Subject: Overhead transporter hoist for anodizing lines

We maintain and refit anodizing lines for aluminium extruders and build our own line equipment. We need an overhead transporter hoist that carries racked profiles from tank to tank, with one 6 m bay of its runway and a matching flight bar. We expect to build 12 a year.

The payload is 500 kg with bar, racks and liquid. It should travel at 35 m/min or more, lift at 10 m/min or more, and raise a bar at least 1.6 m from its saddles. One bay serves three tanks 1,200 mm apart. Work must go straight into the next tank without waiting for it to stop swinging. The hoist, loaded or empty, must pass over bars resting in the tanks. Bars may lie 15 mm out of place along the line.

Tank rims are 1,100 mm above the floor. The vee saddles are 4,340 mm apart across the line, and a bar's feet rest in them at 1,135 mm. Bars carry the process current, so the hoist must be insulated from them.

In the hall, rafters cross every 2,900 mm. We can fix to their sides up to 4,830 mm high on the left and 5,200 mm on the right. The right wall is 3,312 mm from the line's centre, and the left walkway starts at 3,500 mm. The moving hoist must pass under ducts at 5.0 m. Loaded, it may weigh 2,500 kg.

The air is wet with acid and caustic mist, so electrical parts need IP54. No oil may reach the baths. Supply is 400 V three-phase, 16 A. The line is fenced while it runs, but we need emergency stops, limits at both ends of each motion and overload protection.

The hoist arrives in parts and is put together in the hall. Our fitters must be able to change worn wheels, other running parts and drives on site with hand tools, without taking the hoist off its runway.

# The design

**What the line asks of the hoist**

The payload is 500 kg and I allow 125 kg for the two lift carriages. The mass budget for the empty hoist was 1,200 kg, but its parts add up to about 1,500 kg. I size wheels, drives and buffers for 1,500 kg, so 2,000 kg loaded, an average of 4.9 kN on each of four wheels.

The awkward demand is passing over resting bars with an empty hoist, whose pickups must be low enough to collect the next one.

**Guiding the load instead of letting it hang**

A bar hung only on straps is the simplest layout. At set-down the straps are about 2.4 m long. A start at 0.4 m/s² then swings the load by up to 2 × 0.4/9.81 × 2.4 m = 0.2 m, far outside the 15 mm allowed at the saddles. So two masts hang from the bridge, and a carriage runs on each.

Each mast has two H-shaped posts, 120 × 120, welded from flats. Urethane rollers run inside the flanges on stainless wear strips, and polyethylene buttons bear on the webs. The bar passes between front and rear posts, so it can be longer than the masts are apart.

**Collecting a bar from above its rails**

Arms under the bar's rail would be direct. The underside of a resting rail is at 1,235 mm and the rims are at 1,100, which leaves 135 mm. A pickup 130 mm deep with running clearances needs about 195 mm.

Instead, the bar has uprights with 40 mm pins that point inward at 1,630 mm when it rests. C-shaped pickups reach out below the pins. An empty hoist passes with the vees 23 mm under the pins and the steel 42 mm over the rails.

The vee is 80 mm wide, so a pin may be 20 mm off and still enter. Vee liners of HDPE insulate the bar. Their noses stand 20 mm beyond the steel, so an upright meets plastic first.

Two pins would let the load swing about their common axis. I use one on the left and two on the right, 260 mm apart. At mid-span that gives 65 mm of support each way. With the load's centre about 1,060 mm below the pins, it stays put up to 65/1,060 × 9.81 = 0.6 m/s², or 0.5 with the work hanging 9 mm off the bar's middle. Travel ramps at 0.4.

The pickup sits 220 mm outside the strap. Half the payload makes 2.45 kN × 0.22 m = 540 Nm, which rollers 240 mm apart take at about 1.1 kN each. They are rated 1.8 kN.

**One shaft for both straps**

Two synchronised hoists would need electronics to keep the bar level. One 50 mm shaft with two spools does it mechanically: it twists by about 2 mm of strap between the spools. Chain would need oil above the baths, so I use 50 mm polyester straps. Each carries 3.1 kN and is rated 70 kN.

The load is 6.1 kN on a full spool of 96 mm radius, or 590 Nm. A 1.5 kW motor through 66:1 would give 6.5 kN, only 6% above the load, and would need its short-time overload for the 7.4 kN of a 125% test. The 2.2 kW motor gives 9.6 kN. Its peak of 1,380 Nm stays under the reducer's 1,500 Nm. The brake holds 28 × 66 = 1,850 Nm.

The winch stands on the bridge. The highest moving point is 4,525 mm, 45 mm under the runway's portal ties.

**Bridge, wheels and runway**

The bridge is welded from 150 × 80 × 5 tube in S355. Wheel load times the 0.70 m to the mast head gives 3.4 kNm in a girder, about 40 MPa. The masts bolt on with four M16 bolts and two dowels per post, over a 4 mm shim pack that takes up weld error.

With a 4,100 mm gauge and a 1,200 mm wheelbase, separate wheel motors could skew the bridge. One driven cross shaft keeps both sides in step. A wheel overhangs its bearing by 90 mm: 440 Nm, or 70 MPa in a plain 40 mm shaft and about 80 with the keyway. Side rollers stand 3 mm off the rails.

A pressed-on wheel would need a puller, so a taper bush clamps each wheel on its axle. Two half-inch screws at 48 Nm wedge the bush in with 38 kN. With friction of 0.15 on its 4° cone and 0.12 on the axle, it holds 38/(0.07 + 0.15) × 0.12 = 20.7 kN lengthwise, or 414 Nm. A wheel that scrubs sideways asks for 4.9 × 0.5 = 2.5 kN, the drive for 156 Nm at its peak, and the travel brake for 10 × 22 = 220 Nm.

The 0.75 kW motor through 22:1 gives 1,040 N, and 1,560 N at peak. Ramping takes 2,000 kg × 0.4 = 800 N plus about 390 N of rolling drag, for under two seconds.

The rails are 160 mm deep and span 2,900 mm between brackets, at about 23 MPa. The brackets hang from the rafters. Those on the left are braced to columns, and the middle one on the right to the wall. At full speed the hoist carries 450 J, which two cushions absorb at about 6 kN each.

**A bar that lives in acid**

The flight bar is two aluminium tubes, 60 × 80 × 5, joined by spacers. With 500 kg on its racks and resting on the saddles it sees 3.4 kNm, about 65 MPa. The rack rods dip in the bath, where aluminium would be anodized with the work, so they are titanium.

**How twelve a year are made**

No part justifies tooling. Tubes and flats are sawn and drilled, plates laser-cut, pins and hubs turned. Steelwork is seal-welded and painted. Bores that must line up are drilled after welding. Gearmotors, bearings, shafting, couplings, taper bushes, rollers, straps and sensors are bought.

**Power, signals and stopping**

Supply and control cables hang from three trolleys on 125 mm saddles, about ten times the thickest cable. A cord tows the trolleys so the cables don't pull. The control box is sealed, with the inverters' heat sinks outside it.

Notched plates identify each tank, and an encoder on the undriven axle measures position free of drive slip. Stop button, stop cord, final limits, slack-strap switches and the load pin's overload relay act through a safety relay, past the controller. The overload relay is set for 125% load on a full spool. The pin measures torque, so near the saddles, where the strap winds on a smaller radius, it takes about 150% to open it. Bars are picked up there, so the setting must follow the spool's radius before release.

**Putting it together and keeping it running**

Weld and paint the bridge, bolt on the masts, then fit axles, winch and electrics. Raise the carriages between the posts and bolt on their shoes. Roll the hoist onto the runway, weld on the end stops, then hang the supply cables.

A shoe comes off with its two rollers by three M10 bolts. With the hoist jacked 2 mm off the rail, a wheel comes off once its bush's screws are out and one of them, turned into the third hole, has freed the bush. Once its motor is unbolted and the load pin drawn, the lift reducer turns clear of its lugs and slides off the shaft's free end.

**Check against the brief**

- Payload 500 kg: met by calculation; load test to be done.
- Travel speed: met, 40 m/min against 35.
- Lift speed: met, 11 m/min against 10 at the lowest point and more above it.
- Lift from the saddles: met, 1,850 mm against 1,600 to the top switch.
- Three tanks at 1,200 mm: met, the final limits open about 150 mm beyond the front tank's station and 690 beyond the rear one's.
- Swing: holds by calculation for normal ramps; to be tested with a full rack. An emergency stop brakes at about (2,200 + 390) N/2,000 kg = 1.3 m/s², so the load will rock in its vees. How far its pins lift has to be worked out, and the stop softened if they can leave the vees.
- Passing resting bars: met. Empty, the vees pass 23 mm under the pins and the steel 40 mm over the U-bolt ends. The liners' noses pass 15 mm beside the uprights, 12 after side play, so bars must lie that true across the line, which the buyer has yet to confirm. Loaded and at the top switch, the racks pass 455 mm over the uprights.
- Bars 15 mm out of place: the vees take 20 mm, which leaves 5 mm. Play at the buttons takes 1.4, and a bridge askew between its side rollers 3/697 × 1,680 = 7. Missed at worst, before any stopping error: the vees must be wider or the side play smaller; then to be tested.
- Saddles, rafters, wall and walkway: met for position. Keels 4,340 mm apart rest at 1,135; hangers stand 2,900 apart, with top bolts at 4,780 and 5,150; the wall plate ends at 3,312, the stop switch at 3,180. The rafters' strength has to be asked of the buyer.
- Ducts at 5.0 m: met, 4,525 mm.
- Loaded mass: about 2,000 kg of the 2,500 allowed, by estimate; to be weighed.
- Insulation and IP54: to be tested. The motors, the position encoder, the stop button and the inductive and optical sensors are ordered to IP55 or better.
- Oil: met for the travel reducer. Seals alone would let a leak fall into the baths, so a pan of 196 × 296 × 58 mm inside, or 3.4 litres, hangs under it. Its case, filled to the brim, takes 2.7: a hollow of 3.3 less 0.6 for the gears. A 2.3 litre pan lies under the lift reducer, whose fill has yet to be checked against it. Its hollow is about 9 litres, so the pan must be deeper unless a smaller fill is shown. The two pans on the ladder frames lie under neither.
- Supply, stops, limits and overload: provided, but the overload setting must still be made to follow the spool's radius; then to be tested.
- Assembly in the hall: met, but the runway's frame and the end stops must be welded there.
- Site service: met for carriage rollers and travel wheels. The lift drive comes off with hand tools, but its 55 kg reducer also needs lifting tackle. So do the spools and inner lift bearings, as the winch shaft must first be raised clear of its pedestals. Missed for the inner axle bearings, the position encoder and the travel reducer, whose shaft must be drawn out first. Before release further clamp couplings must divide each axle, so that bearings, encoder and reducer come off short pieces. The couplings' places have to be worked out.

Two risks remain. The lift brake acts through the reducer, and nothing catches a carriage if its strap parts, so the fence matters. A load could fall on a fitter, so before release each mast must get locking pins that hold its raised carriage, loaded or empty, while anyone is beneath; the posts' strength at the pins has to be worked out. Polyester also suffers from strong caustic, so straps need regular inspection, at intervals still to be set.

The changes due before release aren't in the model yet: the further axle couplings, the locking pins, the wider vees or smaller side play, the overload setting and, unless a smaller fill is shown, the deeper pan under the lift reducer.

design.py (build123d, millimetres) builds the pieces and their assembly, and ends with product, the parts list, where each made piece names the folder of its shop programs. Its other words: bodies: what moves as one, the first standing still; joins: how the copies of a body hold; joints: a tree, each at 0 in the pose drawn; stops: copies that meet at the end of a range; couples: gears, screws, belts and cables; followers: pushed along until they touch; cables: drawn only; order: each copy with the way it comes from, and how far; show: about six seconds of the product at work; stands: false if it is held, hung or bolted down; mounted: what a wall, door or bench holds; carries: the load of its use; yearly: how many are made in a year; spec: the ratings, loads, sizes and flows of such a product; drives: what moves each axis; tools: tool points with their payload; unit: two parts of one bought reducer or screw. Part 1 of 5:

FILE: design.py
"""Overhead transporter hoist of an anodizing line, with one bay of its runway and a flight bar.

x runs across the line, y along it. A bridge travels on two hung runways. Two straps from one shaft
raise a carriage on each mast, and the flight bar lies by three pins in the vees of the carriages.
"""

import math
from collections import namedtuple

from build123d import *


Tube = namedtuple("Tube", "w h wall r")
SIDES = (-1, 1)
CORNERS = [(sx, sy) for sx in SIDES for sy in SIDES]

# Hollow sections
BEAM = Tube(80, 150, 5, 8)
TIE = Tube(60, 100, 4, 8)
ARM = Tube(50, 100, 3, 6)
RUNG = Tube(40, 40, 3, 5)
STAY = Tube(30, 30, 3, 5)
OUTRIGGER = Tube(60, 60, 5, 8)
YOKE = Tube(140, 80, 8, 12)
HANGER = Tube(80, 80, 5, 8)
COLUMN = Tube(150, 150, 5, 8)
BAR = Tube(60, 80, 5, 10)
PROFILE = Tube(40, 25, 2, 3)

# Threads and fasteners
PITCH = {3: 0.5, 4: 0.7, 5: 0.8, 6: 1, 8: 1.25, 10: 1.5, 12: 1.75, 14: 2, 16: 2}
CLEAR = {3: 3.2, 4: 4.5, 5: 5.5, 6: 6.6, 8: 9, 10: 11, 12: 13.5, 14: 15.5, 16: 17.5}
CAP_HEAD = {3: (5.5, 2.5), 4: (7, 3), 5: (8.5, 4), 6: (10, 5), 8: (13, 6), 10: (16, 8), 12: (18, 10), 14: (21, 12)}  # ISO 4762: head, key
HEX_HEAD = {10: (16, 6.4), 12: (18, 7.5), 16: (24, 10)}  # ISO 4017: flats, head
WASHER = {8: (8.4, 16, 1.6), 10: (10.5, 20, 2), 12: (13, 24, 2.5), 16: (17, 30, 3)}  # ISO 7089
SUNK_HEAD = 2.24  # ISO 10642: head over thread diameter
NUT_H, THIN_NUT_H = {10: 8.4, 12: 10.8, 16: 14.8}, 8  # ISO 4032, and M16 to ISO 4035
CIRCLIP = {20: (19, 24.2, 1.2), 25: (23.9, 29.9, 1.2)}  # DIN 471: groove, outside, thickness
VENT_D = 10  # vents and drains of closed hollows

# Bridge
BRIDGE_L, BRIDGE_W = 4000, 1500
TOP = 4200  # height over the floor
UNDER = TOP - BEAM.h
BEAM_Z = TOP - BEAM.h / 2
GIRDER_Y = (BRIDGE_W - BEAM.w) / 2
CROSS_L = BRIDGE_W - 2 * BEAM.w
END_X = (BRIDGE_L - BEAM.w) / 2
CAP_T, CAP_INSET = 4, 2
BUFFER_X, BUFFER_Z = 1790, 4135
BUFFER_W, BUFFER_H, BUFFER_R = 110, 50, 14
BUFFER_L, BUFFER_FOOT, BUFFER_PAD_T, BUFFER_SCREW = 30, 8, 10, 28
STUB_XS, STUB_H = (-1165, -775), 265

# Masts
MAST_X, POST_Y, POST, FOOT_Z = 1460, 400, 120, 1660
FLANGE_T, WEB_T = 10, 8
POST_L = TOP - FOOT_Z
POST_Z = (TOP + FOOT_Z) / 2
INNER_X, FLANGE_X = MAST_X - POST / 2, (POST - FLANGE_T) / 2
TIE_Z, TIE_VENT_Y = 1805, 15
HEAD_T, HEAD_Z = 10, 3615
MAST_SHIM_T, MAST_SHIM_W = 4, 56  # a pack at each post takes up what the two weldments are off
HEAD_OUT = INNER_X - MAST_SHIM_T
HEAD_IN = HEAD_OUT - HEAD_T
HEAD_X = HEAD_IN - BEAM.w / 2
CROSS_XS = (-END_X, -HEAD_X, 0, HEAD_X, END_X)
GUSSET_Y, GUSSET_T, GUSSET_TOE, GUSSET_RISE = 520, 8, 110, 390
MAST_BOLT_Y, MAST_BOLT_ZS, DOWEL_ZS = 32, (3665, 3775, 3885, 3995), (3720, 3940)
DOWEL_D, DOWEL_L = 10, 24
STRIP_W, STRIP_T, STRIP_L, STRIP_PITCH = 40, 8, 2360, 580
STRIP_X, STRIP_Y = (POST - STRIP_T) / 2 - FLANGE_T, (POST - STRIP_W) / 2
STRIP_SCREW_ZS = [k * STRIP_PITCH for k in range(-2, 3)]
SEAM_ROOM = 8  # what lies on a web keeps so far from the flanges, clear of fillets of 6
STOP_W, STOP_D, STOP_H, STOP_SCREW_X = 80, 50, 60, 25
STOP_Z = (POST_L - STOP_H) / 2
BUMPER_D, BUMPER_H, BUMPER_STUD = 40, 25, 16

# Ladder frames with their drip pans
BEARER_X, BEARER_DROP = 1175, 75
LADDER_X, LADDER_L, RUNGS = 740, 820, 4
BEARER_Z = UNDER - BEARER_DROP - RUNG.h / 2
RUNG_Z = BEARER_Z + RUNG.h
RUNG_L = BEARER_X + RUNG.w / 2 - LADDER_X - RUNG.w
RUNG_YS = [(LADDER_L - RUNG.w) * (k / (RUNGS - 1) - 0.5) for k in range(RUNGS)]
PAN_W, PAN_L, PAN_H, PAN_T, PAN_R, PAN_RELIEF = 430, 800, 25, 2, 2, 1

# Axles and wheels
Shaft = namedtuple("Shaft", "d key_w key_h key_l seat hub grub")  # keys and keyways to DIN 6885
AXLE = Shaft(40, 12, 8, 56, 5, 3.3, 8)  # solid C45; a wheel bends it by 80 MPa, about half of what it bears for good
Block = namedtuple("Block", "height length width foot bolts ring_d ring_w inner_d back front grub_z")
AXLE_BLOCK = Block(49.2, 116, 54, 13, 84, 98, 32, 56, 19, 30.2, 23)  # UCPA208
AXLE_Y = 600
AXLE_Z = UNDER - AXLE_BLOCK.height
AXLE_THREAD, ACCESS_D = 20, 25  # plugged driver holes over the bearing screws
SPIGOT_PLAY, JOURNAL_PLAY = 0.2, 0.01  # shafts are h6
COUPLING_X, COUPLING_D, COUPLING_L, COUPLING_GAP = -146, 100, 160, 2  # after DIN 115; its nuts are drawn as threads in one half
COUPLING_SCREWS = [(s * 31, z) for s in SIDES for z in (-52, 0, 52)]
COUPLING_SEAT, COUPLING_KEY = 12, 40
DRIVE_KEY_X = 115
WHEEL_D, WHEEL_W, RIM_D, TYRE_FLAT = 200, 60, 170, 0.5
GLUE_GAP = 0.2
TAPER_D, TAPER_L, TAPER, TAPER_SLIT = 85.7, 44.5, math.tan(math.radians(4)), 3  # bush 2517; its large end lies in the wheel's outer face
TAPER_SCREW_D, TAPER_SCREW_L, TAPER_KEY = 12.7, 22, 6.35
TAPER_SCREWS, TAPER_JACK = [(0, -41), (0, 41)], (-29, 29)

# Runway: one bay of a line that repeats it
RAIL_X, RAIL_W, RAIL_H, RAIL_L, RAIL_Y = 2050, 120, 160, 6000, 350  # the other bays are left off
RAIL_TOP = AXLE_Z - WHEEL_D / 2 + TYRE_FLAT
RAIL_UNDER = RAIL_TOP - RAIL_H
AXLE_END = RAIL_X + WHEEL_W / 2
BRACKET_YS = [RAIL_Y + k * 2900 for k in (-1, 0, 1)]
RAIL_SEAT_L, RAIL_SEAT_T, RAIL_BOLT, SETTING = 180, 12, (35, 66), 5  # rails and side rollers are set by so much each way in slots
RAIL_EDGE, BRACKET_Z = RAIL_X - RAIL_W / 2, RAIL_UNDER - RAIL_SEAT_T - HANGER.h / 2
COLUMN_X, COLUMN_TOP, WALL_X = 2950, 4350, 3300  # the left brackets end on columns, the middle right one on the hall's wall
BRACKET_NOSE = 1950
HANGER_X, HANGER_FOOT, HANGER_TOP, PORTAL_Z = 2190, 3620, {-1: 4830, 1: 5200}, 4600
HANGER_YS = [y - HANGER.w for y in BRACKET_YS]
ANCHOR, ANCHOR_T, ANCHOR_BOLTS = 250, 12, 200
RAFTER_BOLT_DROPS, END_STOP_L = (50, 130), 500
END_STOP_X = HANGER_X + (HANGER.w - END_STOP_L) / 2
END_STOP_Y = {-1: HANGER_YS[0] - HANGER.w, 1: HANGER_YS[-1] + HANGER.w}
CUSHION_D, CUSHION_L, CUSHION_STUD, CUSHION_PAD_T = 80, 120, 35, 12  # two take the loaded hoist's 450 J at 6 kN each
TRAVEL = [END_STOP_Y[s] - s * (HANGER.w / 2 + CUSHION_PAD_T + CUSHION_L + BUFFER_L + BUFFER_PAD_T + BRIDGE_W / 2) for s in SIDES]
STATION_PITCH, CODE_STEP, CODE_H, CODE_NOTCH, CODE_T, CODE_X = 1200, 18, 45, 25, 4, -2003
CODES = {"A": "10000101", "B": "10001001", "C": "10010101"}  # the outer beams find the plate, six read the station
CAM_L, CAM_RAMP, CAM_ANGLE, CAM_EARLY = 520, 50, 15, 380  # the final limit opens so far before each cushion; the brake needs 250
CAM_W, CAM_T, CAM_R, CAM_TOP = 60, 5, 6, 3845  # the plunger rides on top, so the bridge's side play takes nothing from its stroke
MAIN_SWITCH, MAIN_SWITCH_Z, MAIN_SWITCH_SCREW, COLUMN_EARTH_Z = (100, 140, 90), 1400, 80, 1250  # on the walkway's side of the rear column
PULL_SWITCH, PULL_Z, PULL_SCREW, EYE_H, EYE_STUD = (60, 100, 50), 1600, 60, 18, 13  # a stop cord runs along the columns
FEED_Y, FEED_Z, FEED_WAY = 14, 3695, 50  # their cables lie inside the column and its bracket

# Guide rollers
ROLLER_D, ROLLER_W, ROLLER_BORE, ROLLER_FLOAT = 80, 30, 25, 0.5
RING_D, RING_W = 36, 32  # the inner ring of a roller's sealed bearings
PIN_D, PIN_COLLAR_D, PIN_SPIGOT_D, PIN_HOLE_D = 24.95, 34, 19.8, 20
CORNER_T, CORNER_Z = 10, 3930
CORNER_X = BRIDGE_L / 2 + CAP_T
CORNER_Y = BRIDGE_W / 2 - BEAM.r - CORNER_T / 2
CORNER_BACK, CORNER_HEEL, CORNER_NOSE, CORNER_NOSE_H, CORNER_H = 124, 30, 86, 50, 205
SHELF_W, SHELF_L, SHELF_T, SIDE_COLLAR_L, SHIM_T = 100, 70, 12, 9, 2  # the shims set the keeper 5 under the flange
SIDE_PLAY, GUIDE_PLAY = 3, 1.4  # at each side roller, for a gauge within 5, and at each thrust button
SIDE_X = RAIL_EDGE - SIDE_PLAY - ROLLER_D / 2
SIDE_Y = CORNER_Y - (CORNER_T + SHELF_L) / 2
KEEPER_D, KEEPER_T = 120, 10  # reaches under the rail's flange
KEEPER_Z = CORNER_Z - SHIM_T - SIDE_COLLAR_L - RING_W - ROLLER_FLOAT

# Lift carriages
SHOE_Z, SHOE_W, SHOE_H, SHOE_T, SHOE_X = 2835, 145, 370, 10, 1560
SHOE_Y = POST_Y + POST / 2 + 5
SHOE_FOOT = SHOE_Z - SHOE_H / 2
CARRIAGE_T = 15  # this plate takes the pickup's moment from the yoke to the shoes
CARRIAGE_IN = SHOE_X - CARRIAGE_T
SHOE_BAR_W, SHOE_BAR_T, SHOE_BOLT_ZS, SHOE_SETTING = 50, 15, (-150, 0, 150), 3  # a shoe comes off with its rollers, and is set in slots
SHOE_BOLT_Y = SHOE_Y - SHOE_BAR_W / 2
ROLLER_SPAN, COLLAR_L, PIN_TAIL = 240, 7, 5.5
ROLLER_SHIFT = STRIP_X - (STRIP_T + ROLLER_D) / 2  # the load lays the upper roller on the outer strip and the lower on the inner
ROLLER_Y = SHOE_Y - COLLAR_L - (RING_W + ROLLER_FLOAT) / 2
PIN_CLIP = COLLAR_L + RING_W + ROLLER_FLOAT
BUTTON_D, BUTTON_STEM_D, BUTTON_STEM_L, BUTTON_PRESS = 22, 12, 12, 0.1
BUTTON_H = SHOE_Y - PIN_CLIP - PIN_TAIL - POST_Y - WEB_T / 2 - GUIDE_PLAY
EAR_W, EAR_SLOPE, WAIST_H = 130, 80, 100
YOKE_L, YOKE_SLEEVE_D, SLEEVE_T = 650, 25, 3.5
YOKE_X, YOKE_Z = CARRIAGE_IN - YOKE.w / 2, SHOE_FOOT + YOKE.h / 2
FREE_RUN = POST_L / 2 - STOP_H - BUMPER_H - (ROLLER_D + ROLLER_SPAN) / 2
LIFT = [POST_Z + s * FREE_RUN - SHOE_Z for s in SIDES]

# Flight bar and pickups
BAR_Z, BAR_GAP, UPPER_L, LOWER_L = 2175, 20, 5360, 5440
BAR_TOP = BAR_Z + BAR_GAP / 2 + BAR.h
UPRIGHT_X, UPRIGHT = 1770, 60
FOOT_L, FOOT_W, FOOT_T, U_BOLT_X, U_BOLT_Y, U_BOLT_R, U_BOLT_END = 200, 110, 10, 70, 36, 12, 14
UPRIGHT_Z = BAR_TOP + FOOT_T
BAR_PIN_Z, BAR_PIN_L, BAR_PIN_HOLE = 2480, 130, 40
BAR_PIN_D = BAR_PIN_HOLE - SPIGOT_PLAY
UPRIGHT_H = BAR_PIN_Z + UPRIGHT / 2 - UPRIGHT_Z
PIN_SPREAD, CROSS_HEAD_L = 130, 330  # one pin on the left, two on the right: the load doesn't swing below 0.6 m/s2, and the travel ramps at 0.4
PICKUPS = [(-1, 0), (1, -PIN_SPREAD), (1, PIN_SPREAD)]
RIB_W, RIB_H, RIB_T = 60, 120, 10
SPACER_XS, SPACER_W, SPACER_L = (-2550, -UPRIGHT_X, -850, 0, 850, UPRIGHT_X, 2550), 30, 60
CONTACT_X, CONTACT_W, CONTACT_T, CONTACT_BOLT_X = 2110, 180, 10, 65
KEEL_X, KEEL_H, KEEL_TIP, KEEL_T = 2170, 100, 16, 12
RACK_XS, RACK_W, RACK_L = (-1120, -270, 550, 1240), 30, 1050
RACK_T, RACK_HEAD, RACK_SLEEVE_D, RACK_CLAMP_T = 8, 30, 18, 10
RACK_NIP = 2  # the sleeve is so much shorter than the rails are wide, so that the bolt squeezes them
RACK_Z = BAR_Z - BAR_GAP / 2
RACK_BOLT_Z, WORK_Y = RACK_Z + RACK_SLEEVE_D / 2, (PROFILE.w - BAR.w) / 2 + 1
TIER_DROPS = [610 + k * 82 for k in range(6)]
PEG_D, PEG_L, PROFILE_L = 10, 50, 2960
PEG_R, PEG_TIP = 15, 20  # the upturned tip stands higher than the work
PICK_X, PICK_Y, PICK_T, PICK_BACK, PICK_FOOT_H, PICK_NOSE, PICK_R = 1680, 30, 10, 85, 50, (100, 25), 30
LINER_W, LINER_H, VEE_W, VEE_R, LINER_SCREW_Y = 140, 70, 80, 10, 56
LINER_NOSE, LINER_LEAD, LINER_SINK_D, LINER_SINK = 20, 45, 17, 31  # the nose stands out beyond all steel, 15 from the upright
SEAT_L, SEAT_T = 50, 10
SEAT_Z = BAR_PIN_Z - BAR_PIN_D / 2 / math.sin(math.radians(45)) + VEE_W / 2 - LINER_H

# Lift shaft, spools and straps
LINE = Shaft(50, 14, 9, 90, 5.5, 3.8, 10)
LINE_BLOCK = Block(57.2, 206, 60, 21, 159, 112, 36, 66, 19, 32.6, 24.5)  # UCP210
STRAP_W, STRAP_T, COIL_D = 50, 4, 180
WIND_R = (COIL_D - STRAP_T) / 2
PEDESTAL_H, PEDESTAL_FOOT, PEDESTAL_T, PEDESTAL_X = 100, 300, 10, 22
PAD_L, PAD_W, PAD_T = 230, 70, 20
LINE_Y, LINE_Z = -WIND_R, TOP + PEDESTAL_H + PAD_T + LINE_BLOCK.height
SPOOL_BEAM_X = 1620
LINE_BLOCK_XS = (-SPOOL_BEAM_X, -HEAD_X, HEAD_X, SPOOL_BEAM_X)
LINE_FROM, LINE_TO = -1795, 1895
BARREL_D, BARREL_W, SPOOL_BOSS_D, SPOOL_L, SPOOL_GRUB_Z = 140, 54, 80, 116, 48
SPOOL_D, SPOOL_T = 230, 6
CLAMP_FLAT, CLAMP_W, CLAMP_T, CLAMP_SCREW, CLAMP_DEPTH, CLAMP_THREAD = 56, 25, 8, 13, 21, 16
FORK_Z, FORK_W, FORK_GAP, FORK_BASE_T, FORK_T, FORK_PIN_H = 2760, 50, 51, 20, 8, 55
FORK_PIN_D, FORK_PIN_L, EYE_L = 19.8, 80, 130
FORK_CLIP = FORK_GAP / 2 + FORK_T + 0.5

# Gearmotors; flanges and shaft ends to IEC 60072, form B5
Motor = namedtuple("Motor", "flange spigot pcd bolt core fins length tail shaft stub key rotor bearing")
TRAVEL_MOTOR = Motor(200, 130, 165, 10, 136, 156, 190, 100, 19, 40, (6, 2.5), 70, (20, 47, 14))  # IEC 80
LIFT_MOTOR = Motor(250, 180, 215, 12, 176, 196, 250, 120, 28, 60, (8, 3), 95, (30, 62, 16))  # IEC 100
MOTOR_FLANGE_T, MOTOR_SPIGOT_L, MOTOR_WALL, SHIELD_T, COWL_T = 12, 3.5, 6, 20, 1.5
TERMINAL_W, TERMINAL_H, TERMINAL_Z = 90, 60, 95
ENCODER_D, ENCODER_L, ENCODER_SHAFT = 58, 45, 10
RACE_W, RACE_DEPTH = 6, 12
RUN = 0.2  # running play on the diameter inside bought units
CASE_X, CASE_W, CASE_R, CASE_WALL = 50, 100, 65, 8
CASE_INPUT, CASE_LUG, LUG_W = (35, 175), (160, 90), 30
SLEEVE_WALL, SLEEVE_COLLAR = 8, 22
STAGES = [(108, 27), (72, 36), (81.4, 29.6)]  # the travel reducer's wheels and pinions from its output on, as plain discs
STAGE_W, STAGE_GAP, LAYSHAFT_D, LAYSHAFT_SEAT = 20, 3, 18, 5
LAYSHAFTS = [Vector(CASE_INPUT) * (sum(map(sum, STAGES[:k])) / sum(map(sum, STAGES))) for k in (1, 2)]
GEAR_X, GEAR_W, GEAR_FACE, GEAR_LUG, GEAR_LUG_W = 1770, 200, 200, (-212, -125), 50  # it slides off the shaft's free end
GEAR_BODY, GEAR_BODY_AT = (275, 245, 170), (22, -12)
ADAPTER_T, BUSH_D, BUSH_SQUEEZE, LUG_D = 20, 40, 0.025, 60
OUTRIGGER_L, OUTRIGGER_Y = 530, LINE_Y + GEAR_LUG[0]
OUTRIGGER_X = HEAD_X - (BEAM.w + OUTRIGGER_L) / 2
TORQUE_BEAM_L = END_X - SPOOL_BEAM_X - BEAM.w
OIL_PAN_W, OIL_PAN_L, OIL_PAN_DROP = 250, 420, 40  # keeps the lift reducer's oil out of the baths
TRAVEL_PAN_W, TRAVEL_PAN_L, TRAVEL_PAN_H, TRAVEL_PAN_DROP = 200, 300, 60, 220  # holds all that the travel reducer's case can
PAN_STRAP_W, PAN_STRAP_T = 40, 5
TRAVEL_PAN_X, TRAVEL_PAN_Y = BEAM.w / 2 - BEAM.r + TRAVEL_PAN_W / 2, PAN_STRAP_T + TRAVEL_PAN_L / 2 - GIRDER_Y
MOTOR_RPM, GEAR_EFFICIENCY = 1420, 0.94
TRAVEL_WATTS, TRAVEL_RATIO, LIFT_WATTS, LIFT_RATIO = 750, 22, 2200, 66
PAYLOAD = 500  # kg, with the flight bar

# Tow arm and festoon
ARM_Z, ARM_END, ARM_POST_H, STAY_X = 3550, -2775, 190, -1915
ARM_Y = -(GUSSET_Y + GUSSET_T + ARM.w / 2)
ARM_ROOT = -(INNER_X + ARM.h)
ARM_X = (ARM_END + ARM_ROOT) / 2
ARM_PLATE_T, WAY_D, WAY_Z = 10, 22, 15
TRACK, TRACK_T, TRACK_SLOT, TRACK_STOP, TRACK_SLEEVE_D = 40, 2.5, 14, 25, 18
SADDLE_D, SADDLE_W, SADDLE_RIM, SADDLE_DROP, SADDLE_CLAMP = 125, 50, 150, 35, 20
SADDLE_Z = ARM_Z - SADDLE_DROP
LANES, LANE_PITCH = {-1: 12, 0: 6, 1: 9}, 11  # diameters of the supply cable, the second earth conductor and the control cable
CORD_D, CORD_X, CORD_DROP, CORD_SAG = 3, 19, 84, 470  # the tow cord is 1420 a loop, the cables 1560
TRACK_X, TRACK_TOP = ARM_END - ARM_PLATE_T - SADDLE_W / 2, BRACKET_Z - HANGER.h / 2
TRACK_XS = (TRACK_X, -1965)  # the inner track serves the next hoist of the line
TROLLEYS, LOOP_SAG = 3, 520
SADDLE_YS = [ARM_Y + (BRACKET_YS[-1] - ARM_Y) * k / (TROLLEYS + 1) for k in range(TROLLEYS + 2)]
JUNCTION, JUNCTION_X, JUNCTION_DROP, JUNCTION_SCREW, JUNCTION_WAY = (120, 160, 80), -2635, 120, 90, 30
JUNCTION_PLATE_W, JUNCTION_PLATE_H, JUNCTION_PLATE_T = 140, 275, 6
JUNCTION_EARTH = (40, -94)

# Sensors
SENSOR, SENSOR_L, SENSOR_FOOT, SENSOR_SCREW = 40, 58, 9, 30
LIFT_CLEAR, LIFT_SET_DOWN, LIFT_SLOW, LIFT_TOP = -905, -850, 850, 1000  # the vees pass 23 under the pins of a bar that is set down
# Bottom, reference, slow-down and top
SWITCH_ZS = (SHOE_FOOT + LIFT_CLEAR, 2850, *[SHOE_FOOT + YOKE.h + lift for lift in (LIFT_SLOW, LIFT_TOP)])
LIMIT_X, LIMIT_ARM = -SPOOL_BEAM_X - CASE_X, 230  # its cams open at a lift of 1040 and of -918
SLACK_Y, SLACK_Z, SLACK_DROP, SLACK_ROLLER_D = 60, 4150, 55, 20
TRIP, PLUNGER_D, PLUNGER_OUT, PLUNGER_IN, PLUNGER_TRAVEL, PLUNGER_PRESS = (50, 60, 26), 12, 20, 9, 12, 7  # it opens at 3
PLUNGER_Z = CAM_TOP - PLUNGER_PRESS + PLUNGER_OUT
TRIP_Z = PLUNGER_Z + TRIP[2] / 2
LOAD_PIN_PLUG = (16, 25)
BAR_SENSOR_Z, RANGE_SENSOR_X, STOP_BUTTON_X = 3665, -600, -1200
CLEAT_LANES, CLEAT_X, CLEAT_FOOT, CLEAT_ZS, HEAD_CLEAT = (48, 40, 32, 24, 11), 42, 8, (2300, 3250, 4100), (60, 4005)  # lanes count from its foot
CLIP_LANES, CLIP_SCREW, CLIP_H = [(-14, 6), (-4, 10), (7, 6), (15, 6), (23, 6)], -24, 14  # outward from a girder's middle, with each cable's diameter
CLIP_XS = {-1: (450, -70, -590), 1: (1370, 890, 410, -70, -550, -1650)}
READER, READER_Y, READER_SLOT, READER_SCREW = (50, 160, 50), 450, 30, (18, 14)
READER_Z = RAIL_UNDER + FLANGE_T + CODE_H
READER_ARM_W, READER_ARM_T = 60, 8

# Control box, sealed: the inverters' heat sinks stand outside. Places on its panel count from the middle of its floor
BOX_W, BOX_L, BOX_H, BOX_T, BOX_R, BOX_END_T = 400, 600, 200, 3, 4, 5
BOX_X, BOX_Y, PANEL_SCREW = -1060, 290, (150, 230)
BOX_FOOT, BOX_BOLT = (484, 40, 6), (230, 230)
BOX_Z = TOP + BOX_FOOT[2]
BOSS_D, BOSS_L = 16, 15  # welded on, so that no screw goes through the box's skin
RIM_IN, RIM_OUT, RIM_T, GASKET_T, GASKET_SET, LID_T, LID_SPACER_D = 10, 22, 5, 6, 4, 3, 8  # the lid's screws lie outside the walls
LID_SCREWS = [(sx * (BOX_W + RIM_OUT) / 2, k * BOX_L / 6) for sx in SIDES for k in (-3, -1, 1, 3)] + [(0, s * (BOX_L + RIM_OUT) / 2) for s in SIDES]
PANEL_W, PANEL_L, PANEL_T = 340, 540, 4
PANEL_Z = BOX_T + BOSS_L + PANEL_T
DIN_W, DIN_H, DIN_CROWN, DIN_L, DIN_SCREW = 35, 7.5, 27, 330, 140  # top-hat rail to EN 60715
POWER_Y, CONTROL_Y = -170, -20
MODULE_L = 90
MODULES = {  # x, y, width, height
    "Breaker": (-135, POWER_Y, 54, 70), "Terminals": (-87, POWER_Y, 40, 50), "First contactor": (-42, POWER_Y, 45, 75), "Second contactor": (5, POWER_Y, 45, 75), "Power supply": (50, POWER_Y, 40, 100),
    "Safety relay": (-100, CONTROL_Y, 68, 100), "Load monitor": (-50, CONTROL_Y, 22, 100), "Controller": (25, CONTROL_Y, 120, 90),
}
INVERTER_H, INVERTER_DEPTH, INVERTER_Z, INVERTER_RIM, INVERTER_FOOT, SINK_DEPTH = 140, 100, 103, 12, 5, 45  # upright, through the right wall
INVERTERS = {"Travel inverter": (-215, 75), "Lift inverter": (215, 110)}  # y, width
SINK_GASKETS, SINK_GASKET_T, SINK_GASKET_SET = dict(zip(("Small sink gasket", "Large sink gasket"), INVERTERS)), 2, 1.6
INVERTER_SCREWS = {name: [(sx * (width + INVERTER_RIM + 1) / 2, sy * INVERTER_H / 3) for sx, sy in CORNERS] for name, (_, width) in INVERTERS.items()}
BOARD_X, BOARD_Y, BOARD_W, BOARD_L, BOARD_T, BOARD_SCREW, STANDOFF_L = -75, 170, 170, 80, 1.6, (79, 20), 12
SOCKET_XS, SOCKET_Y, FEED_SOCKET_X, LINK_SOCKET_X = [25 * k - 62.5 for k in range(6)], 30, -60, 50
EARTH_AT, BRIDGE_EARTH_X, EARTH_LUG_L, EARTH_T = (-120, -95), 260, 12, 0.8
RESISTOR, RESISTOR_Y, RESISTOR_Z, RESISTOR_SCREW = (240, 80, 30), 0, 110, 128
GLAND = {12: (15, 6.5), 20: (24, 12.5)}  # flats and bore, threads of 1.5 pitch to EN 60423
LOW_ROW, HIGH_ROW, TOP_ROW = 55, 90, 115
FRONT_GLANDS = {"supply": (-145, LOW_ROW, 20), "control": (-90, LOW_ROW, 20), "travel motor": (115, LOW_ROW, 20), "travel encoder": (155, LOW_ROW, 12)}
REAR_GLANDS = {
    **{f"input {k}": (BOARD_X + x, LOW_ROW, 12) for k, x in enumerate(SOCKET_XS)},
    "stop": (-125, HIGH_ROW, 12), "left slack": (-100, HIGH_ROW, 12), "lift limit": (-75, HIGH_ROW, 12), "travel limit": (-112, TOP_ROW, 12), "right slack": (-87, TOP_ROW, 12),
    "load": (-50, HIGH_ROW, 12), "reader": (14, HIGH_ROW, 12), "position": (42, HIGH_ROW, 12),
    "lift encoder": (115, LOW_ROW, 12), "lift motor": (155, LOW_ROW, 20), "resistor": (155, TOP_ROW, 20),
}


# Sketches and cutters that many pieces share

FROM_ZERO = (Align.CENTER, Align.CENTER, Align.MIN)
STANDING = (Align.CENTER, Align.MIN)


def hollow(plane, tube):
    """A rectangular hollow section."""
    with BuildSketch(plane) as section:
        RectangleRounded(tube.w, tube.h, tube.r)
        RectangleRounded(tube.w - 2 * tube.wall, tube.h - 2 * tube.wall, tube.r - tube.wall, mode=Mode.SUBTRACT)
    return section.sketch


def ring(outside, bore, plane=Plane.XY):
    with BuildSketch(plane) as section:
        Circle(outside / 2)
        Circle(bore / 2, mode=Mode.SUBTRACT)
    return section.sketch


def stepped(steps, start=0, bores=(), lead=0.5):
    """The half section of a turned piece: steps and bores are (diameter, length) along z, with a lead-in at each end."""
    with BuildSketch(Plane.XZ) as section:
        for rows, mode in ((steps, Mode.ADD), (bores, Mode.SUBTRACT)):
            z = start
            for d, length in rows:
                if d:
                    with Locations((0, z)):
                        Rectangle(d / 2, length, align=Align.MIN, mode=mode)
                z += length
        if lead:
            levels = section.vertices().group_by(Axis.Y)
            chamfer([v for v in levels[0] + levels[-1] if v.X > lead], lead)
    return section.sketch


def blind_hole(d, depth, thread=0):
    """A drilled hole down from z = 0 with its point; with thread, it is tapped to that depth."""
    core = d - PITCH[d] if thread else d
    mouth = [(d / 2, 0), (d / 2, -thread), (core / 2, -thread)] if thread else [(d / 2, 0)]
    with BuildPart() as cutter:
        with BuildSketch(Plane.XZ):
            Polygon((0, 0), *mouth, (core / 2, -depth), (0, -depth - core / 2 / math.tan(math.radians(59))), align=None)
        revolve(axis=Axis.Z)
    return cutter.part


def circlip_groove(d, z, way=1):
    groove, outside, thickness = CIRCLIP[d]
    with BuildPart() as cutter:
        extrude(ring(outside, groove, Plane.XY.offset(z)), way * (thickness + 0.1))
    return cutter.part


def keyseat(shaft, z):
    """The floor of a keyway in a shaft along z, open toward +x."""
    with BuildSketch(Plane.YZ.offset(shaft.d / 2 - shaft.seat)) as floor:
        with Locations((0, z)):
            SlotOverall(shaft.key_l, shaft.key_w, rotation=90)
    return floor.sketch


def hub_keyway(shaft):
    with BuildSketch() as section:
        Rectangle(shaft.d / 2 + shaft.hub, shaft.key_w, align=(Align.MIN, Align.CENTER))
    return section.sketch


def grub_hole(shaft, z):
    """The section of a set screw's hole, on the axis; it runs out toward -y."""
    with BuildSketch(Plane.XZ) as section:
        with Locations((0, z)):
            Circle(shaft.grub / 2)
    return section.sketch


def link(a, ra, b, rb):
    """Two circles and the tangents that join them."""
    heading = math.atan2(b[1] - a[1], b[0] - a[0])
    spread = math.acos((ra - rb) / math.dist(a, b))
    on = lambda c, r, s: (c[0] + r * math.cos(heading + s * spread), c[1] + r * math.sin(heading + s * spread))
    with BuildSketch() as outline:
        Polygon(on(a, ra, -1), on(b, rb, -1), on(b, rb, 1), on(a, ra, 1), align=None)
        for centre, r in ((a, ra), (b, rb)):
            with Locations(centre):
                Circle(r)
    return outline.sketch


def motor_bolts(motor):
    return [(sx * motor.pcd / 2 * math.cos(math.radians(45)), sy * motor.pcd / 2 * math.sin(math.radians(45))) for sx, sy in CORNERS]


# Runway


def make_runway_flange():
    with BuildPart() as piece:
        Box(RAIL_W, RAIL_L, FLANGE_T)
    return piece.part


def make_runway_web():
    with BuildPart() as piece:
        Box(WEB_T, RAIL_L, RAIL_H - 2 * FLANGE_T)
    return piece.part


def make_runway_foot():
    with BuildPart() as piece:
        add(make_runway_flange())
        with Locations(*[(0, y - RAIL_Y) for y in BRACKET_YS]), GridLocations(2 * RAIL_BOLT[0], 2 * RAIL_BOLT[1], 2, 2):
            Hole(10 / 2)
    return piece.part


def make_rail_seat():
    with BuildPart() as piece:
        with BuildSketch():
            Rectangle(RAIL_W, RAIL_SEAT_L)
            with GridLocations(2 * RAIL_BOLT[0], 2 * RAIL_BOLT[1], 2, 2):
                SlotCenterToCenter(2 * SETTING, CLEAR[10] + 2, mode=Mode.SUBTRACT)
        extrude(amount=RAIL_SEAT_T)
    return piece.part


def make_bracket(length):
    with BuildPart() as piece:
        extrude(hollow(Plane.YZ, HANGER), length)
        with Locations((length / 2, 0, -HANGER.h / 2 + HANGER.wall)):
            Hole(VENT_D / 2, HANGER.wall)
    return piece.part


def make_hanger(side):
    """Hangs from a rafter of the hall."""
    with BuildPart() as piece:
        extrude(hollow(Plane.XY, HANGER), HANGER_TOP[side] - HANGER_FOOT)
        with Locations(Plane.XZ), Locations(*[(0, HANGER_TOP[side] - HANGER_FOOT - drop) for drop in RAFTER_BOLT_DROPS]):
            Hole(CLEAR[16] / 2)
        with Locations(Plane.XZ.offset(HANGER.h / 2)), Locations((0, VENT_D)):
            Hole(VENT_D / 2, HANGER.wall)
    return piece.part


def make_portal_tie():
    with BuildPart() as piece:
        extrude(hollow(Plane.YZ, OUTRIGGER), HANGER_X - HANGER.w / 2, both=True)
        with Locations((0, 0, -OUTRIGGER.h / 2)):
            Hole(VENT_D / 2, OUTRIGGER.wall)
    return piece.part


def make_column():
    with BuildPart() as piece:
        extrude(hollow(Plane.XY, COLUMN), COLUMN_TOP - ANCHOR_T)
        with Locations(Plane.YZ.offset(-COLUMN.w / 2)):
            with Locations((0, 1.5 * VENT_D)):
                Hole(VENT_D / 2, COLUMN.wall)
            with Locations((0, PULL_Z - ANCHOR_T)):
                Hole(8 / 2, COLUMN.wall)
    return piece.part


def make_feed_column():
    """Carries the main switch and the stop cord's switch; their cables rise inside it."""
    with BuildPart() as piece:
        add(make_column())
        with Locations(Plane.YZ.offset(COLUMN.w / 2)), Locations((0, FEED_Z - ANCHOR_T)):
            Hole(FEED_WAY / 2, COLUMN.wall)
        for face, z, screw in ((Plane.YZ.offset(-COLUMN.w / 2), PULL_Z, PULL_SCREW), (Plane.XZ.offset(-COLUMN.h / 2), MAIN_SWITCH_Z, MAIN_SWITCH_SCREW)):
            with Locations(face), Locations((0, z - ANCHOR_T)):
                Hole(WAY_D / 2, COLUMN.wall)
                with GridLocations(0, 2 * screw, 1, 2):
                    Hole(5 / 2, COLUMN.wall)
        with Locations(Plane.XZ.offset(-COLUMN.h / 2)), Locations((0, COLUMN_EARTH_Z - ANCHOR_T)):
            Hole(4 / 2, COLUMN.wall)
    return piece.part


def make_limit_cam():
    """A strip with both ends bent down, welded by its edge to the rail's web."""
    flat, drop = CAM_L / 2 - CAM_RAMP, CAM_RAMP * math.tan(math.radians(CAM_ANGLE))
    with BuildPart() as piece:
        with BuildLine(Plane.YZ) as path:
            FilletPolyline((-CAM_L / 2, -drop), (-flat, 0), (flat, 0), (CAM_L / 2, -drop), radius=CAM_R + CAM_T / 2)
        with BuildSketch(Plane(path.line @ 0, x_dir=(1, 0, 0), z_dir=path.line % 0)):
            Rectangle(CAM_W, CAM_T)
        sweep(path=path.wire())
    return piece.part


def make_anchor_plate():
    with BuildPart() as piece:
        with BuildSketch():
            RectangleRounded(ANCHOR, ANCHOR, ANCHOR_T)
            with GridLocations(ANCHOR_BOLTS, ANCHOR_BOLTS, 2, 2):
                Circle(CLEAR[16] / 2, mode=Mode.SUBTRACT)
        extrude(amount=ANCHOR_T)
    return piece.part


def make_end_stop():
    with BuildPart() as piece:
        extrude(hollow(Plane.YZ, HANGER), END_STOP_L / 2, both=True)
        with Locations(Plane.XZ), Locations((BUFFER_X - END_STOP_X, 0)):
            Hole(CLEAR[16] / 2)
    return piece.part


def make_cushion_pad():
    with BuildPart() as piece:
        extrude(ring(CUSHION_D, 12), CUSHION_PAD_T)
    return piece.part


def make_code_plate(station):
    code = CODES[station]
    with BuildPart() as piece:
        with BuildSketch(Plane.YZ):
            Rectangle(CODE_STEP * len(code), CODE_H, align=STANDING)
            with Locations(*[(CODE_STEP * (k - (len(code) - 1) / 2), CODE_H) for k, bit in enumerate(code) if bit == "0"]):
                Rectangle(CODE_STEP, 2 * CODE_NOTCH, mode=Mode.SUBTRACT)
        extrude(amount=CODE_T / 2, both=True)
    return piece.part


def make_saddle_plate():
    with BuildPart() as piece:
        with BuildSketch(Plane.YZ):
            Rectangle(ARM.w, TRACK_TOP - SADDLE_Z, align=STANDING)
            Circle(ARM.w / 2)
            Circle(10 / 2, mode=Mode.SUBTRACT)
        extrude(amount=-ARM_PLATE_T)
    return piece.part


def make_junction_plate():
    with BuildPart() as piece:
        with BuildSketch(), Locations((0, JUNCTION_DROP + (ARM.h - JUNCTION_PLATE_H) / 2)):
            RectangleRounded(JUNCTION_PLATE_W, JUNCTION_PLATE_H, JUNCTION_PLATE_T)
        extrude(amount=-JUNCTION_PLATE_T)
        with GridLocations(0, 2 * JUNCTION_SCREW, 1, 2):
            Hole(5 / 2)
        with Locations(JUNCTION_EARTH):
            Hole(4 / 2)
    return piece.part


# Bridge


def make_girder(side):
    with BuildPart() as piece:
        extrude(hollow(Plane.YZ, BEAM), BRIDGE_L / 2, both=True)
        with Locations(*[(x, side * CLIP_SCREW, BEAM.h / 2) for x in CLIP_XS[side]]):
            Hole(5 / 2, BEAM.wall)
        if side > 0:
            with Locations(Plane.ZX.offset(BEAM.w / 2)), Locations(*[(s * SENSOR_SCREW, RANGE_SENSOR_X) for s in SIDES]):
                Hole(5 / 2, BEAM.wall)
    return piece.part


def make_buffer_pad():
    with BuildPart() as piece:
        with BuildSketch():
            RectangleRounded(BUFFER_W, BUFFER_H, BUFFER_R)
        extrude(amount=BUFFER_PAD_T)
        with GridLocations(2 * BUFFER_SCREW, 0, 2, 1):
            Hole(8 / 2)
    return piece.part


def make_cap(tube):
    """A plate that closes a tube's end."""
    with BuildPart() as piece:
        with BuildSketch():
            RectangleRounded(tube.w - 2 * CAP_INSET, tube.h - 2 * CAP_INSET, tube.r - CAP_INSET)
        extrude(amount=CAP_T)
    return piece.part


def make_cross_beam():
    """End carriage, mast head beam or centre beam: a pillow block hangs under each end."""
    screws = [(0, sy * AXLE_Y + s * AXLE_BLOCK.bolts / 2) for sy, s in CORNERS]
    with BuildPart() as piece:
        extrude(hollow(Plane.XZ, BEAM), CROSS_L / 2, both=True)
        with Locations(Plane.XY.offset(-BEAM.h / 2)), Locations(*screws):
            Hole(CLEAR[14] / 2, BEAM.wall)
        with Locations(Plane.XY.offset(BEAM.h / 2)), Locations(*screws):
            Hole(ACCESS_D / 2, BEAM.wall)
    return piece.part


def make_spool_beam():
    with BuildPart() as piece:
        extrude(hollow(Plane.XZ, BEAM), GUSSET_Y, both=True)
        with Locations((0, 0, -BEAM.h / 2)):
            Hole(VENT_D / 2, BEAM.wall)
    return piece.part


def make_head_plate():
    with BuildPart() as piece:
        with BuildSketch(Plane.YZ):
            Rectangle(2 * (GUSSET_Y + GUSSET_T), TOP - HEAD_Z, align=STANDING)
        extrude(amount=HEAD_T / 2, both=True)
        with Locations(Plane.YZ):
            with Locations(*[(s * (POST_Y - MAST_BOLT_Y), z - HEAD_Z) for s in SIDES for z in MAST_BOLT_ZS]):
                Hole(CLEAR[16] / 2)
            with Locations(*[(s * (POST_Y - MAST_BOLT_Y), z - HEAD_Z) for s in SIDES for z in DOWEL_ZS]):
                Hole(DOWEL_D / 2)
            with Locations(*[(0, BAR_SENSOR_Z - HEAD_Z + s * SENSOR_SCREW) for s in SIDES], (-HEAD_CLEAT[0], HEAD_CLEAT[1] - HEAD_Z)):
                Hole(5 / 2)
            with Locations(*[(SLACK_Y, SLACK_Z - HEAD_Z + s * SENSOR_SCREW) for s in SIDES]):
                Hole(5 / 2)
    return piece.part


def make_mast_shim():
    # A pack of leaves of 0.5 to 2, made up to suit at each post, is drawn as one
    with BuildPart() as piece:
        with BuildSketch(Plane.YZ):
            with Locations((0, (MAST_BOLT_ZS[0] + MAST_BOLT_ZS[-1]) / 2 - HEAD_Z)):
                Rectangle(MAST_SHIM_W, MAST_BOLT_ZS[-1] - MAST_BOLT_ZS[0] + MAST_SHIM_W)
            with Locations(*[(0, z - HEAD_Z) for z in MAST_BOLT_ZS + DOWEL_ZS]):
                Circle(CLEAR[16] / 2, mode=Mode.SUBTRACT)
        extrude(amount=MAST_SHIM_T / 2, both=True)
    return piece.part


def make_gusset():
    width, height = END_X - BEAM.w / 2 - HEAD_OUT, TOP - HEAD_Z
    with BuildPart() as piece:
        with BuildSketch(Plane.XZ):
            Polygon((0, 0), (GUSSET_TOE, 0), (width, GUSSET_RISE), (width, height), (0, height), align=None)
        extrude(amount=GUSSET_T / 2, both=True)
    return piece.part


def make_corner_plate():
    """Guards the wheel and carries the side roller's shelf."""
    neck = UNDER - CORNER_Z
    with BuildPart() as piece:
        with BuildSketch(Plane.XZ):
            Polygon((-CORNER_BACK, 0), (CORNER_HEEL, 0), (CORNER_NOSE, CORNER_NOSE_H), (CORNER_T, CORNER_H), (0, CORNER_H), (0, neck), (-CORNER_BACK, neck), align=None)
        extrude(amount=CORNER_T / 2, both=True)
    return piece.part


def make_roller_shelf():
    with BuildPart() as piece:
        with BuildSketch():
            Rectangle(SHELF_W, SHELF_L)
            SlotCenterToCenter(2 * SETTING, CLEAR[12], mode=Mode.SUBTRACT)
        extrude(amount=SHELF_T)
    return piece.part


def make_side_pin():
    """One bolt clamps keeper, pin and shims under the shelf."""
    with BuildPart() as piece:
        revolve(stepped([(PIN_COLLAR_D, SIDE_COLLAR_L), (PIN_D, RING_W + ROLLER_FLOAT)]), Axis.Z)
        Hole(WASHER[12][0] / 2)
    return piece.part


def make_shim_pack():
    with BuildPart() as piece:
        extrude(ring(37, WASHER[12][0]), SHIM_T)
    return piece.part


def make_keeper():
    with BuildPart() as piece:
        extrude(ring(KEEPER_D, CLEAR[12]), -KEEPER_T)
    return piece.part


def make_stub():
    with BuildPart() as piece:
        extrude(hollow(Plane.XY, RUNG), STUB_H)
        with Locations(Plane.XZ.offset(-RUNG.h / 2)), Locations((0, RUNG.h)):
            Hole(VENT_D / 2, RUNG.wall)
    return piece.part


def make_bearer():
    with BuildPart() as piece:
        extrude(hollow(Plane.XZ, RUNG), GIRDER_Y + RUNG.w / 2, both=True)
        with Locations((0, 0, -RUNG.h / 2)):
            Hole(VENT_D / 2, RUNG.wall)
    return piece.part


def make_bearer_post():
    with BuildPart() as piece:
        extrude(hollow(Plane.XY, RUNG), -BEARER_DROP)
    return piece.part


def make_rung():
    with BuildPart() as piece:
        extrude(hollow(Plane.YZ, RUNG), RUNG_L / 2, both=True)
    return piece.part


def make_ladder_rail():
    with BuildPart() as piece:
        extrude(hollow(Plane.XZ, RUNG), LADDER_L / 2, both=True)
        with Locations(Plane.YZ.offset(RUNG.w / 2)):
            Hole(VENT_D / 2, RUNG.wall)
    return piece.part


def channel(plane, width, height, t, r):
    """A sheet folded up on two sides."""
    with BuildSketch(plane) as section:
        RectangleRounded(width, 2 * height, r + t, align=STANDING)
        with Locations((0, t)):
            RectangleRounded(width - 2 * t, 2 * height, r, align=STANDING, mode=Mode.SUBTRACT)
        Rectangle(width, height, align=STANDING, mode=Mode.INTERSECT)
    return section.sketch


def make_pan(width, length, height=PAN_H):
    """Its corners are closed when it is welded on."""
    corner = PAN_T + PAN_R + PAN_RELIEF
    with BuildPart() as piece:
        extrude(channel(Plane.XZ, width, height, PAN_T, PAN_R), length / 2 - corner, both=True)
        extrude(channel(Plane.YZ, length, height, PAN_T, PAN_R), width / 2 - corner, both=True)
    return piece.part


def make_drip_pan():
    return make_pan(PAN_W, PAN_L)


def make_oil_pan():
    return make_pan(OIL_PAN_W, OIL_PAN_L)


def make_travel_pan():
    return make_pan(TRAVEL_PAN_W, TRAVEL_PAN_L, TRAVEL_PAN_H)


def make_pan_strap():
    """Hangs the travel reducer's pan under the bridge."""
    with BuildPart() as piece:
        Box(PAN_STRAP_W, PAN_STRAP_T, TRAVEL_PAN_DROP - 10, align=(Align.CENTER, Align.MAX, Align.MAX))
    return piece.part


def make_outrigger():
    with BuildPart() as piece:
        extrude(hollow(Plane.YZ, OUTRIGGER), OUTRIGGER_L / 2, both=True)
        with Locations(*[(BOX_X + OUTRIGGER_X + s * BOX_BOLT[0], 0, OUTRIGGER.h / 2) for s in SIDES]):
            Hole(5 / 2, OUTRIGGER.wall)
        with Locations((BOX_X + OUTRIGGER_X + BRIDGE_EARTH_X, 0, OUTRIGGER.h / 2)):
            Hole(4 / 2, OUTRIGGER.wall)
    return piece.part


def make_torque_beam():
    with BuildPart() as piece:
        extrude(hollow(Plane.YZ, OUTRIGGER), TORQUE_BEAM_L / 2, both=True)
        with Locations((0, 0, -OUTRIGGER.h / 2)):
            Hole(VENT_D / 2, OUTRIGGER.wall)
    return piece.part


def make_lug(height):
    """A cheek with an eye, for a strap fork or for the lift reducer's torque arm."""
    with BuildPart() as piece:
        with BuildSketch(Plane.YZ):
            Rectangle(FORK_W, height, align=STANDING)
            with Locations((0, height)):
                Circle(FORK_W / 2)
                Circle(PIN_HOLE_D / 2, mode=Mode.SUBTRACT)
        extrude(amount=FORK_T / 2, both=True)
    return piece.part


def make_torque_lug():
    return make_lug(LINE_Z + GEAR_LUG[1] - TOP)


def make_torque_pin():
    foot = CASE_X - BEAM.w / 2
    with BuildPart() as piece:
        revolve(stepped([(PIN_COLLAR_D, foot), (FORK_PIN_D, LUG_W + ROLLER_FLOAT + PIN_TAIL)], -foot), Axis.Z)
        add(circlip_groove(20, LUG_W + ROLLER_FLOAT), mode=Mode.SUBTRACT)
    return piece.part


def make_pedestal():
    with BuildPart() as piece:
        with BuildSketch(Plane.YZ):
            Polygon((-PEDESTAL_FOOT / 2, 0), (PEDESTAL_FOOT / 2, 0), (LINE_BLOCK.length / 2, PEDESTAL_H), (-LINE_BLOCK.length / 2, PEDESTAL_H), align=None)
        extrude(amount=PEDESTAL_T / 2, both=True)
    return piece.part


def make_bearing_pad():
    with BuildPart() as piece:
        Box(PAD_W, PAD_L, PAD_T, align=FROM_ZERO)
        with GridLocations(0, LINE_BLOCK.bolts, 1, 2):
            Hole(16 / 2)
    return piece.part


def make_arm_post():
    """The cables leave the tow arm through its open top."""
    with BuildPart() as piece:
        extrude(hollow(Plane.XY, ARM._replace(w=ARM.h, h=ARM.w)), ARM_POST_H)
        with Locations(Plane.YZ.offset(-ARM.h / 2)), Locations(*[(0, ARM.h / 2 + s * WAY_Z) for s in SIDES]):
            Hole(WAY_D / 2, ARM.wall)
    return piece.part


def make_tow_arm():
    with BuildPart() as piece:
        extrude(hollow(Plane.YZ, ARM), (ARM_ROOT - ARM_END) / 2, both=True)
        with Locations(*[(JUNCTION_X - ARM_X + s * JUNCTION_WAY, 0, -ARM.h / 2) for s in SIDES]):
            Hole(WAY_D / 2, ARM.wall)
    return piece.part


def make_arm_plate():
    with BuildPart() as piece:
        with BuildSketch(Plane.YZ):
            RectangleRounded(ARM.w, ARM.h, ARM.r)
            with Locations((0, -SADDLE_DROP)):
                Circle(10 / 2, mode=Mode.SUBTRACT)
        extrude(amount=-ARM_PLATE_T)
    return piece.part


def make_arm_stay():
    with BuildPart() as piece:
        extrude(hollow(Plane.XY, STAY), UNDER - ARM_Z - ARM.h / 2)
    return piece.part


def make_reader_arm():
    with BuildPart() as piece:
        Box(READER_ARM_T, READER_ARM_W, UNDER - READER_Z, align=FROM_ZERO)
        with Locations(Plane.YZ), Locations(*[(s * READER_SCREW[0], z) for s in SIDES for z in (READER_SCREW[1], TRIP_Z - READER_Z)]):
            Hole(CLEAR[5] / 2)
    return piece.part


# Masts


def make_post_flange(side):
    """The wear strip's screws are sunk in its face on that side."""
    with BuildPart() as piece:
        Box(FLANGE_T, POST, POST_L)
        with Locations(*[Plane((side * FLANGE_T / 2, STRIP_Y, z), z_dir=(side, 0, 0)) for z in STRIP_SCREW_ZS]):
            CounterSinkHole(CLEAR[5] / 2, SUNK_HEAD * 5 / 2, counter_sink_angle=90)
    return piece.part


def make_inner_flange(side):
    with BuildPart() as piece:
        add(make_post_flange(side))
        with Locations(Plane.YZ):
            with Locations(*[(-MAST_BOLT_Y, z - POST_Z) for z in MAST_BOLT_ZS]):
                Hole(CLEAR[16] / 2)
            with Locations(*[(-MAST_BOLT_Y, z - POST_Z) for z in DOWEL_ZS]):
                Hole(DOWEL_D / 2)
            with Locations((-TIE_VENT_Y, TIE_Z - POST_Z)):
                Hole(CLEAR[10] / 2)  # vents the tie and passes the stop button's cable
    return piece.part


def make_post_web():
    with BuildPart() as piece:
        Box(POST - 2 * FLANGE_T, WEB_T, POST_L)
        with Locations(Plane.XZ), GridLocations(2 * STOP_SCREW_X, 2 * STOP_Z, 2, 2):
            Hole(CLEAR[10] / 2)
    return piece.part


def make_switch_web():
    with BuildPart() as piece:
        add(make_post_web())
        with Locations(Plane.XZ), Locations(*[(0, z - POST_Z + s * SENSOR_SCREW) for z in SWITCH_ZS for s in SIDES], *[(0, z - POST_Z) for z in CLEAT_ZS]):
            Hole(5 / 2)
    return piece.part


def make_front_tie():
    with BuildPart() as piece:
        extrude(hollow(Plane.YZ, TIE), INNER_X, both=True)
    return piece.part


def make_rear_tie():
    with BuildPart() as piece:
        add(make_front_tie())
        with Locations(Plane.XZ.offset(-TIE.w / 2)):
            with Locations(*[(STOP_BUTTON_X + s * SENSOR_SCREW, 0) for s in SIDES]):
                Hole(4 / 2, TIE.wall)
            with Locations((STOP_BUTTON_X, 0)):
                Hole(CLEAR[10] / 2, TIE.wall)
    return piece.part


def make_wear_strip():
    with BuildPart() as piece:
        Box(STRIP_T, STRIP_W, STRIP_L)
        with Locations(Plane.YZ), Locations(*[(0, z) for z in STRIP_SCREW_ZS]):
            Hole(5 / 2)
    return piece.part


def make_stop_block():
    with BuildPart() as piece:
        Box(STOP_W, STOP_D, STOP_H)
        with Locations(Plane.XZ.offset(STOP_D / 2)), GridLocations(2 * STOP_SCREW_X, 0, 2, 1):
            add(blind_hole(10, 26, thread=21), mode=Mode.SUBTRACT)
        with Locations((0, 0, STOP_H / 2)):
            add(blind_hole(8, 24, thread=19), mode=Mode.SUBTRACT)
    return piece.part

# Carriages


def make_carriage_plate():
    waist = SHOE_Y - EAR_W - EAR_SLOPE
    with BuildPart() as piece:
        with BuildSketch(Plane.YZ) as outline:
            Rectangle(2 * (SHOE_Y - SHOE_SETTING), SHOE_H, align=STANDING)
            Polygon((-waist, WAIST_H), (waist, WAIST_H), (waist + EAR_SLOPE, SHOE_H), (-waist - EAR_SLOPE, SHOE_H), align=None, mode=Mode.SUBTRACT)
            fillet(outline.vertices().group_by(Axis.Y)[1], PICK_R)
            with Locations(*[(s * SHOE_BOLT_Y, SHOE_H / 2 + z) for s in SIDES for z in SHOE_BOLT_ZS]):
                SlotCenterToCenter(2 * SHOE_SETTING, CLEAR[10], mode=Mode.SUBTRACT)
        extrude(amount=CARRIAGE_T / 2, both=True)
    return piece.part


def make_shoe_bar():
    with BuildPart() as piece:
        Box(SHOE_BAR_T, SHOE_BAR_W, SHOE_H)
        with Locations(Plane.YZ), Locations(*[(0, z) for z in SHOE_BOLT_ZS]):
            Hole(10 / 2)
    return piece.part


def make_shoe_plate():
    with BuildPart() as piece:
        with Locations((SHOE_X - MAST_X - SHOE_W / 2, 0)):
            Box(SHOE_W, SHOE_T, SHOE_H)
        with Locations(Plane.XZ), Locations(*[(s * ROLLER_SHIFT, s * ROLLER_SPAN / 2) for s in SIDES]):
            Hole(PIN_HOLE_D / 2)
    return piece.part


def make_yoke():
    with BuildPart() as piece:
        extrude(hollow(Plane.XZ, YOKE), YOKE_L / 2, both=True)
        with Locations((MAST_X - YOKE_X, 0)):
            Hole((YOKE_SLEEVE_D + 0.25) / 2)
    return piece.part


def make_sleeve(d, length):
    """Takes a bolt's pull across a hollow."""
    with BuildPart() as piece:
        extrude(ring(d, d - 2 * SLEEVE_T), length)
    return piece.part


def make_roller_pin():
    with BuildPart() as piece:
        revolve(stepped([(PIN_SPIGOT_D, SHOE_T), (PIN_COLLAR_D, COLLAR_L), (PIN_D, PIN_CLIP + PIN_TAIL - COLLAR_L)], -SHOE_T), Axis.Z)
        add(circlip_groove(25, PIN_CLIP), mode=Mode.SUBTRACT)
        with Locations((0, 0, PIN_CLIP + PIN_TAIL)):
            add(blind_hole(BUTTON_STEM_D, BUTTON_STEM_L + 3), mode=Mode.SUBTRACT)
    return piece.part


def make_thrust_button():
    """Meets the post's web while the hoist starts or stops its travel; the web keeps it in its pin."""
    with BuildPart() as piece:
        revolve(stepped([(BUTTON_STEM_D + BUTTON_PRESS, BUTTON_STEM_L), (BUTTON_D, BUTTON_H)], -BUTTON_STEM_L, lead=1), Axis.Z)
    return piece.part
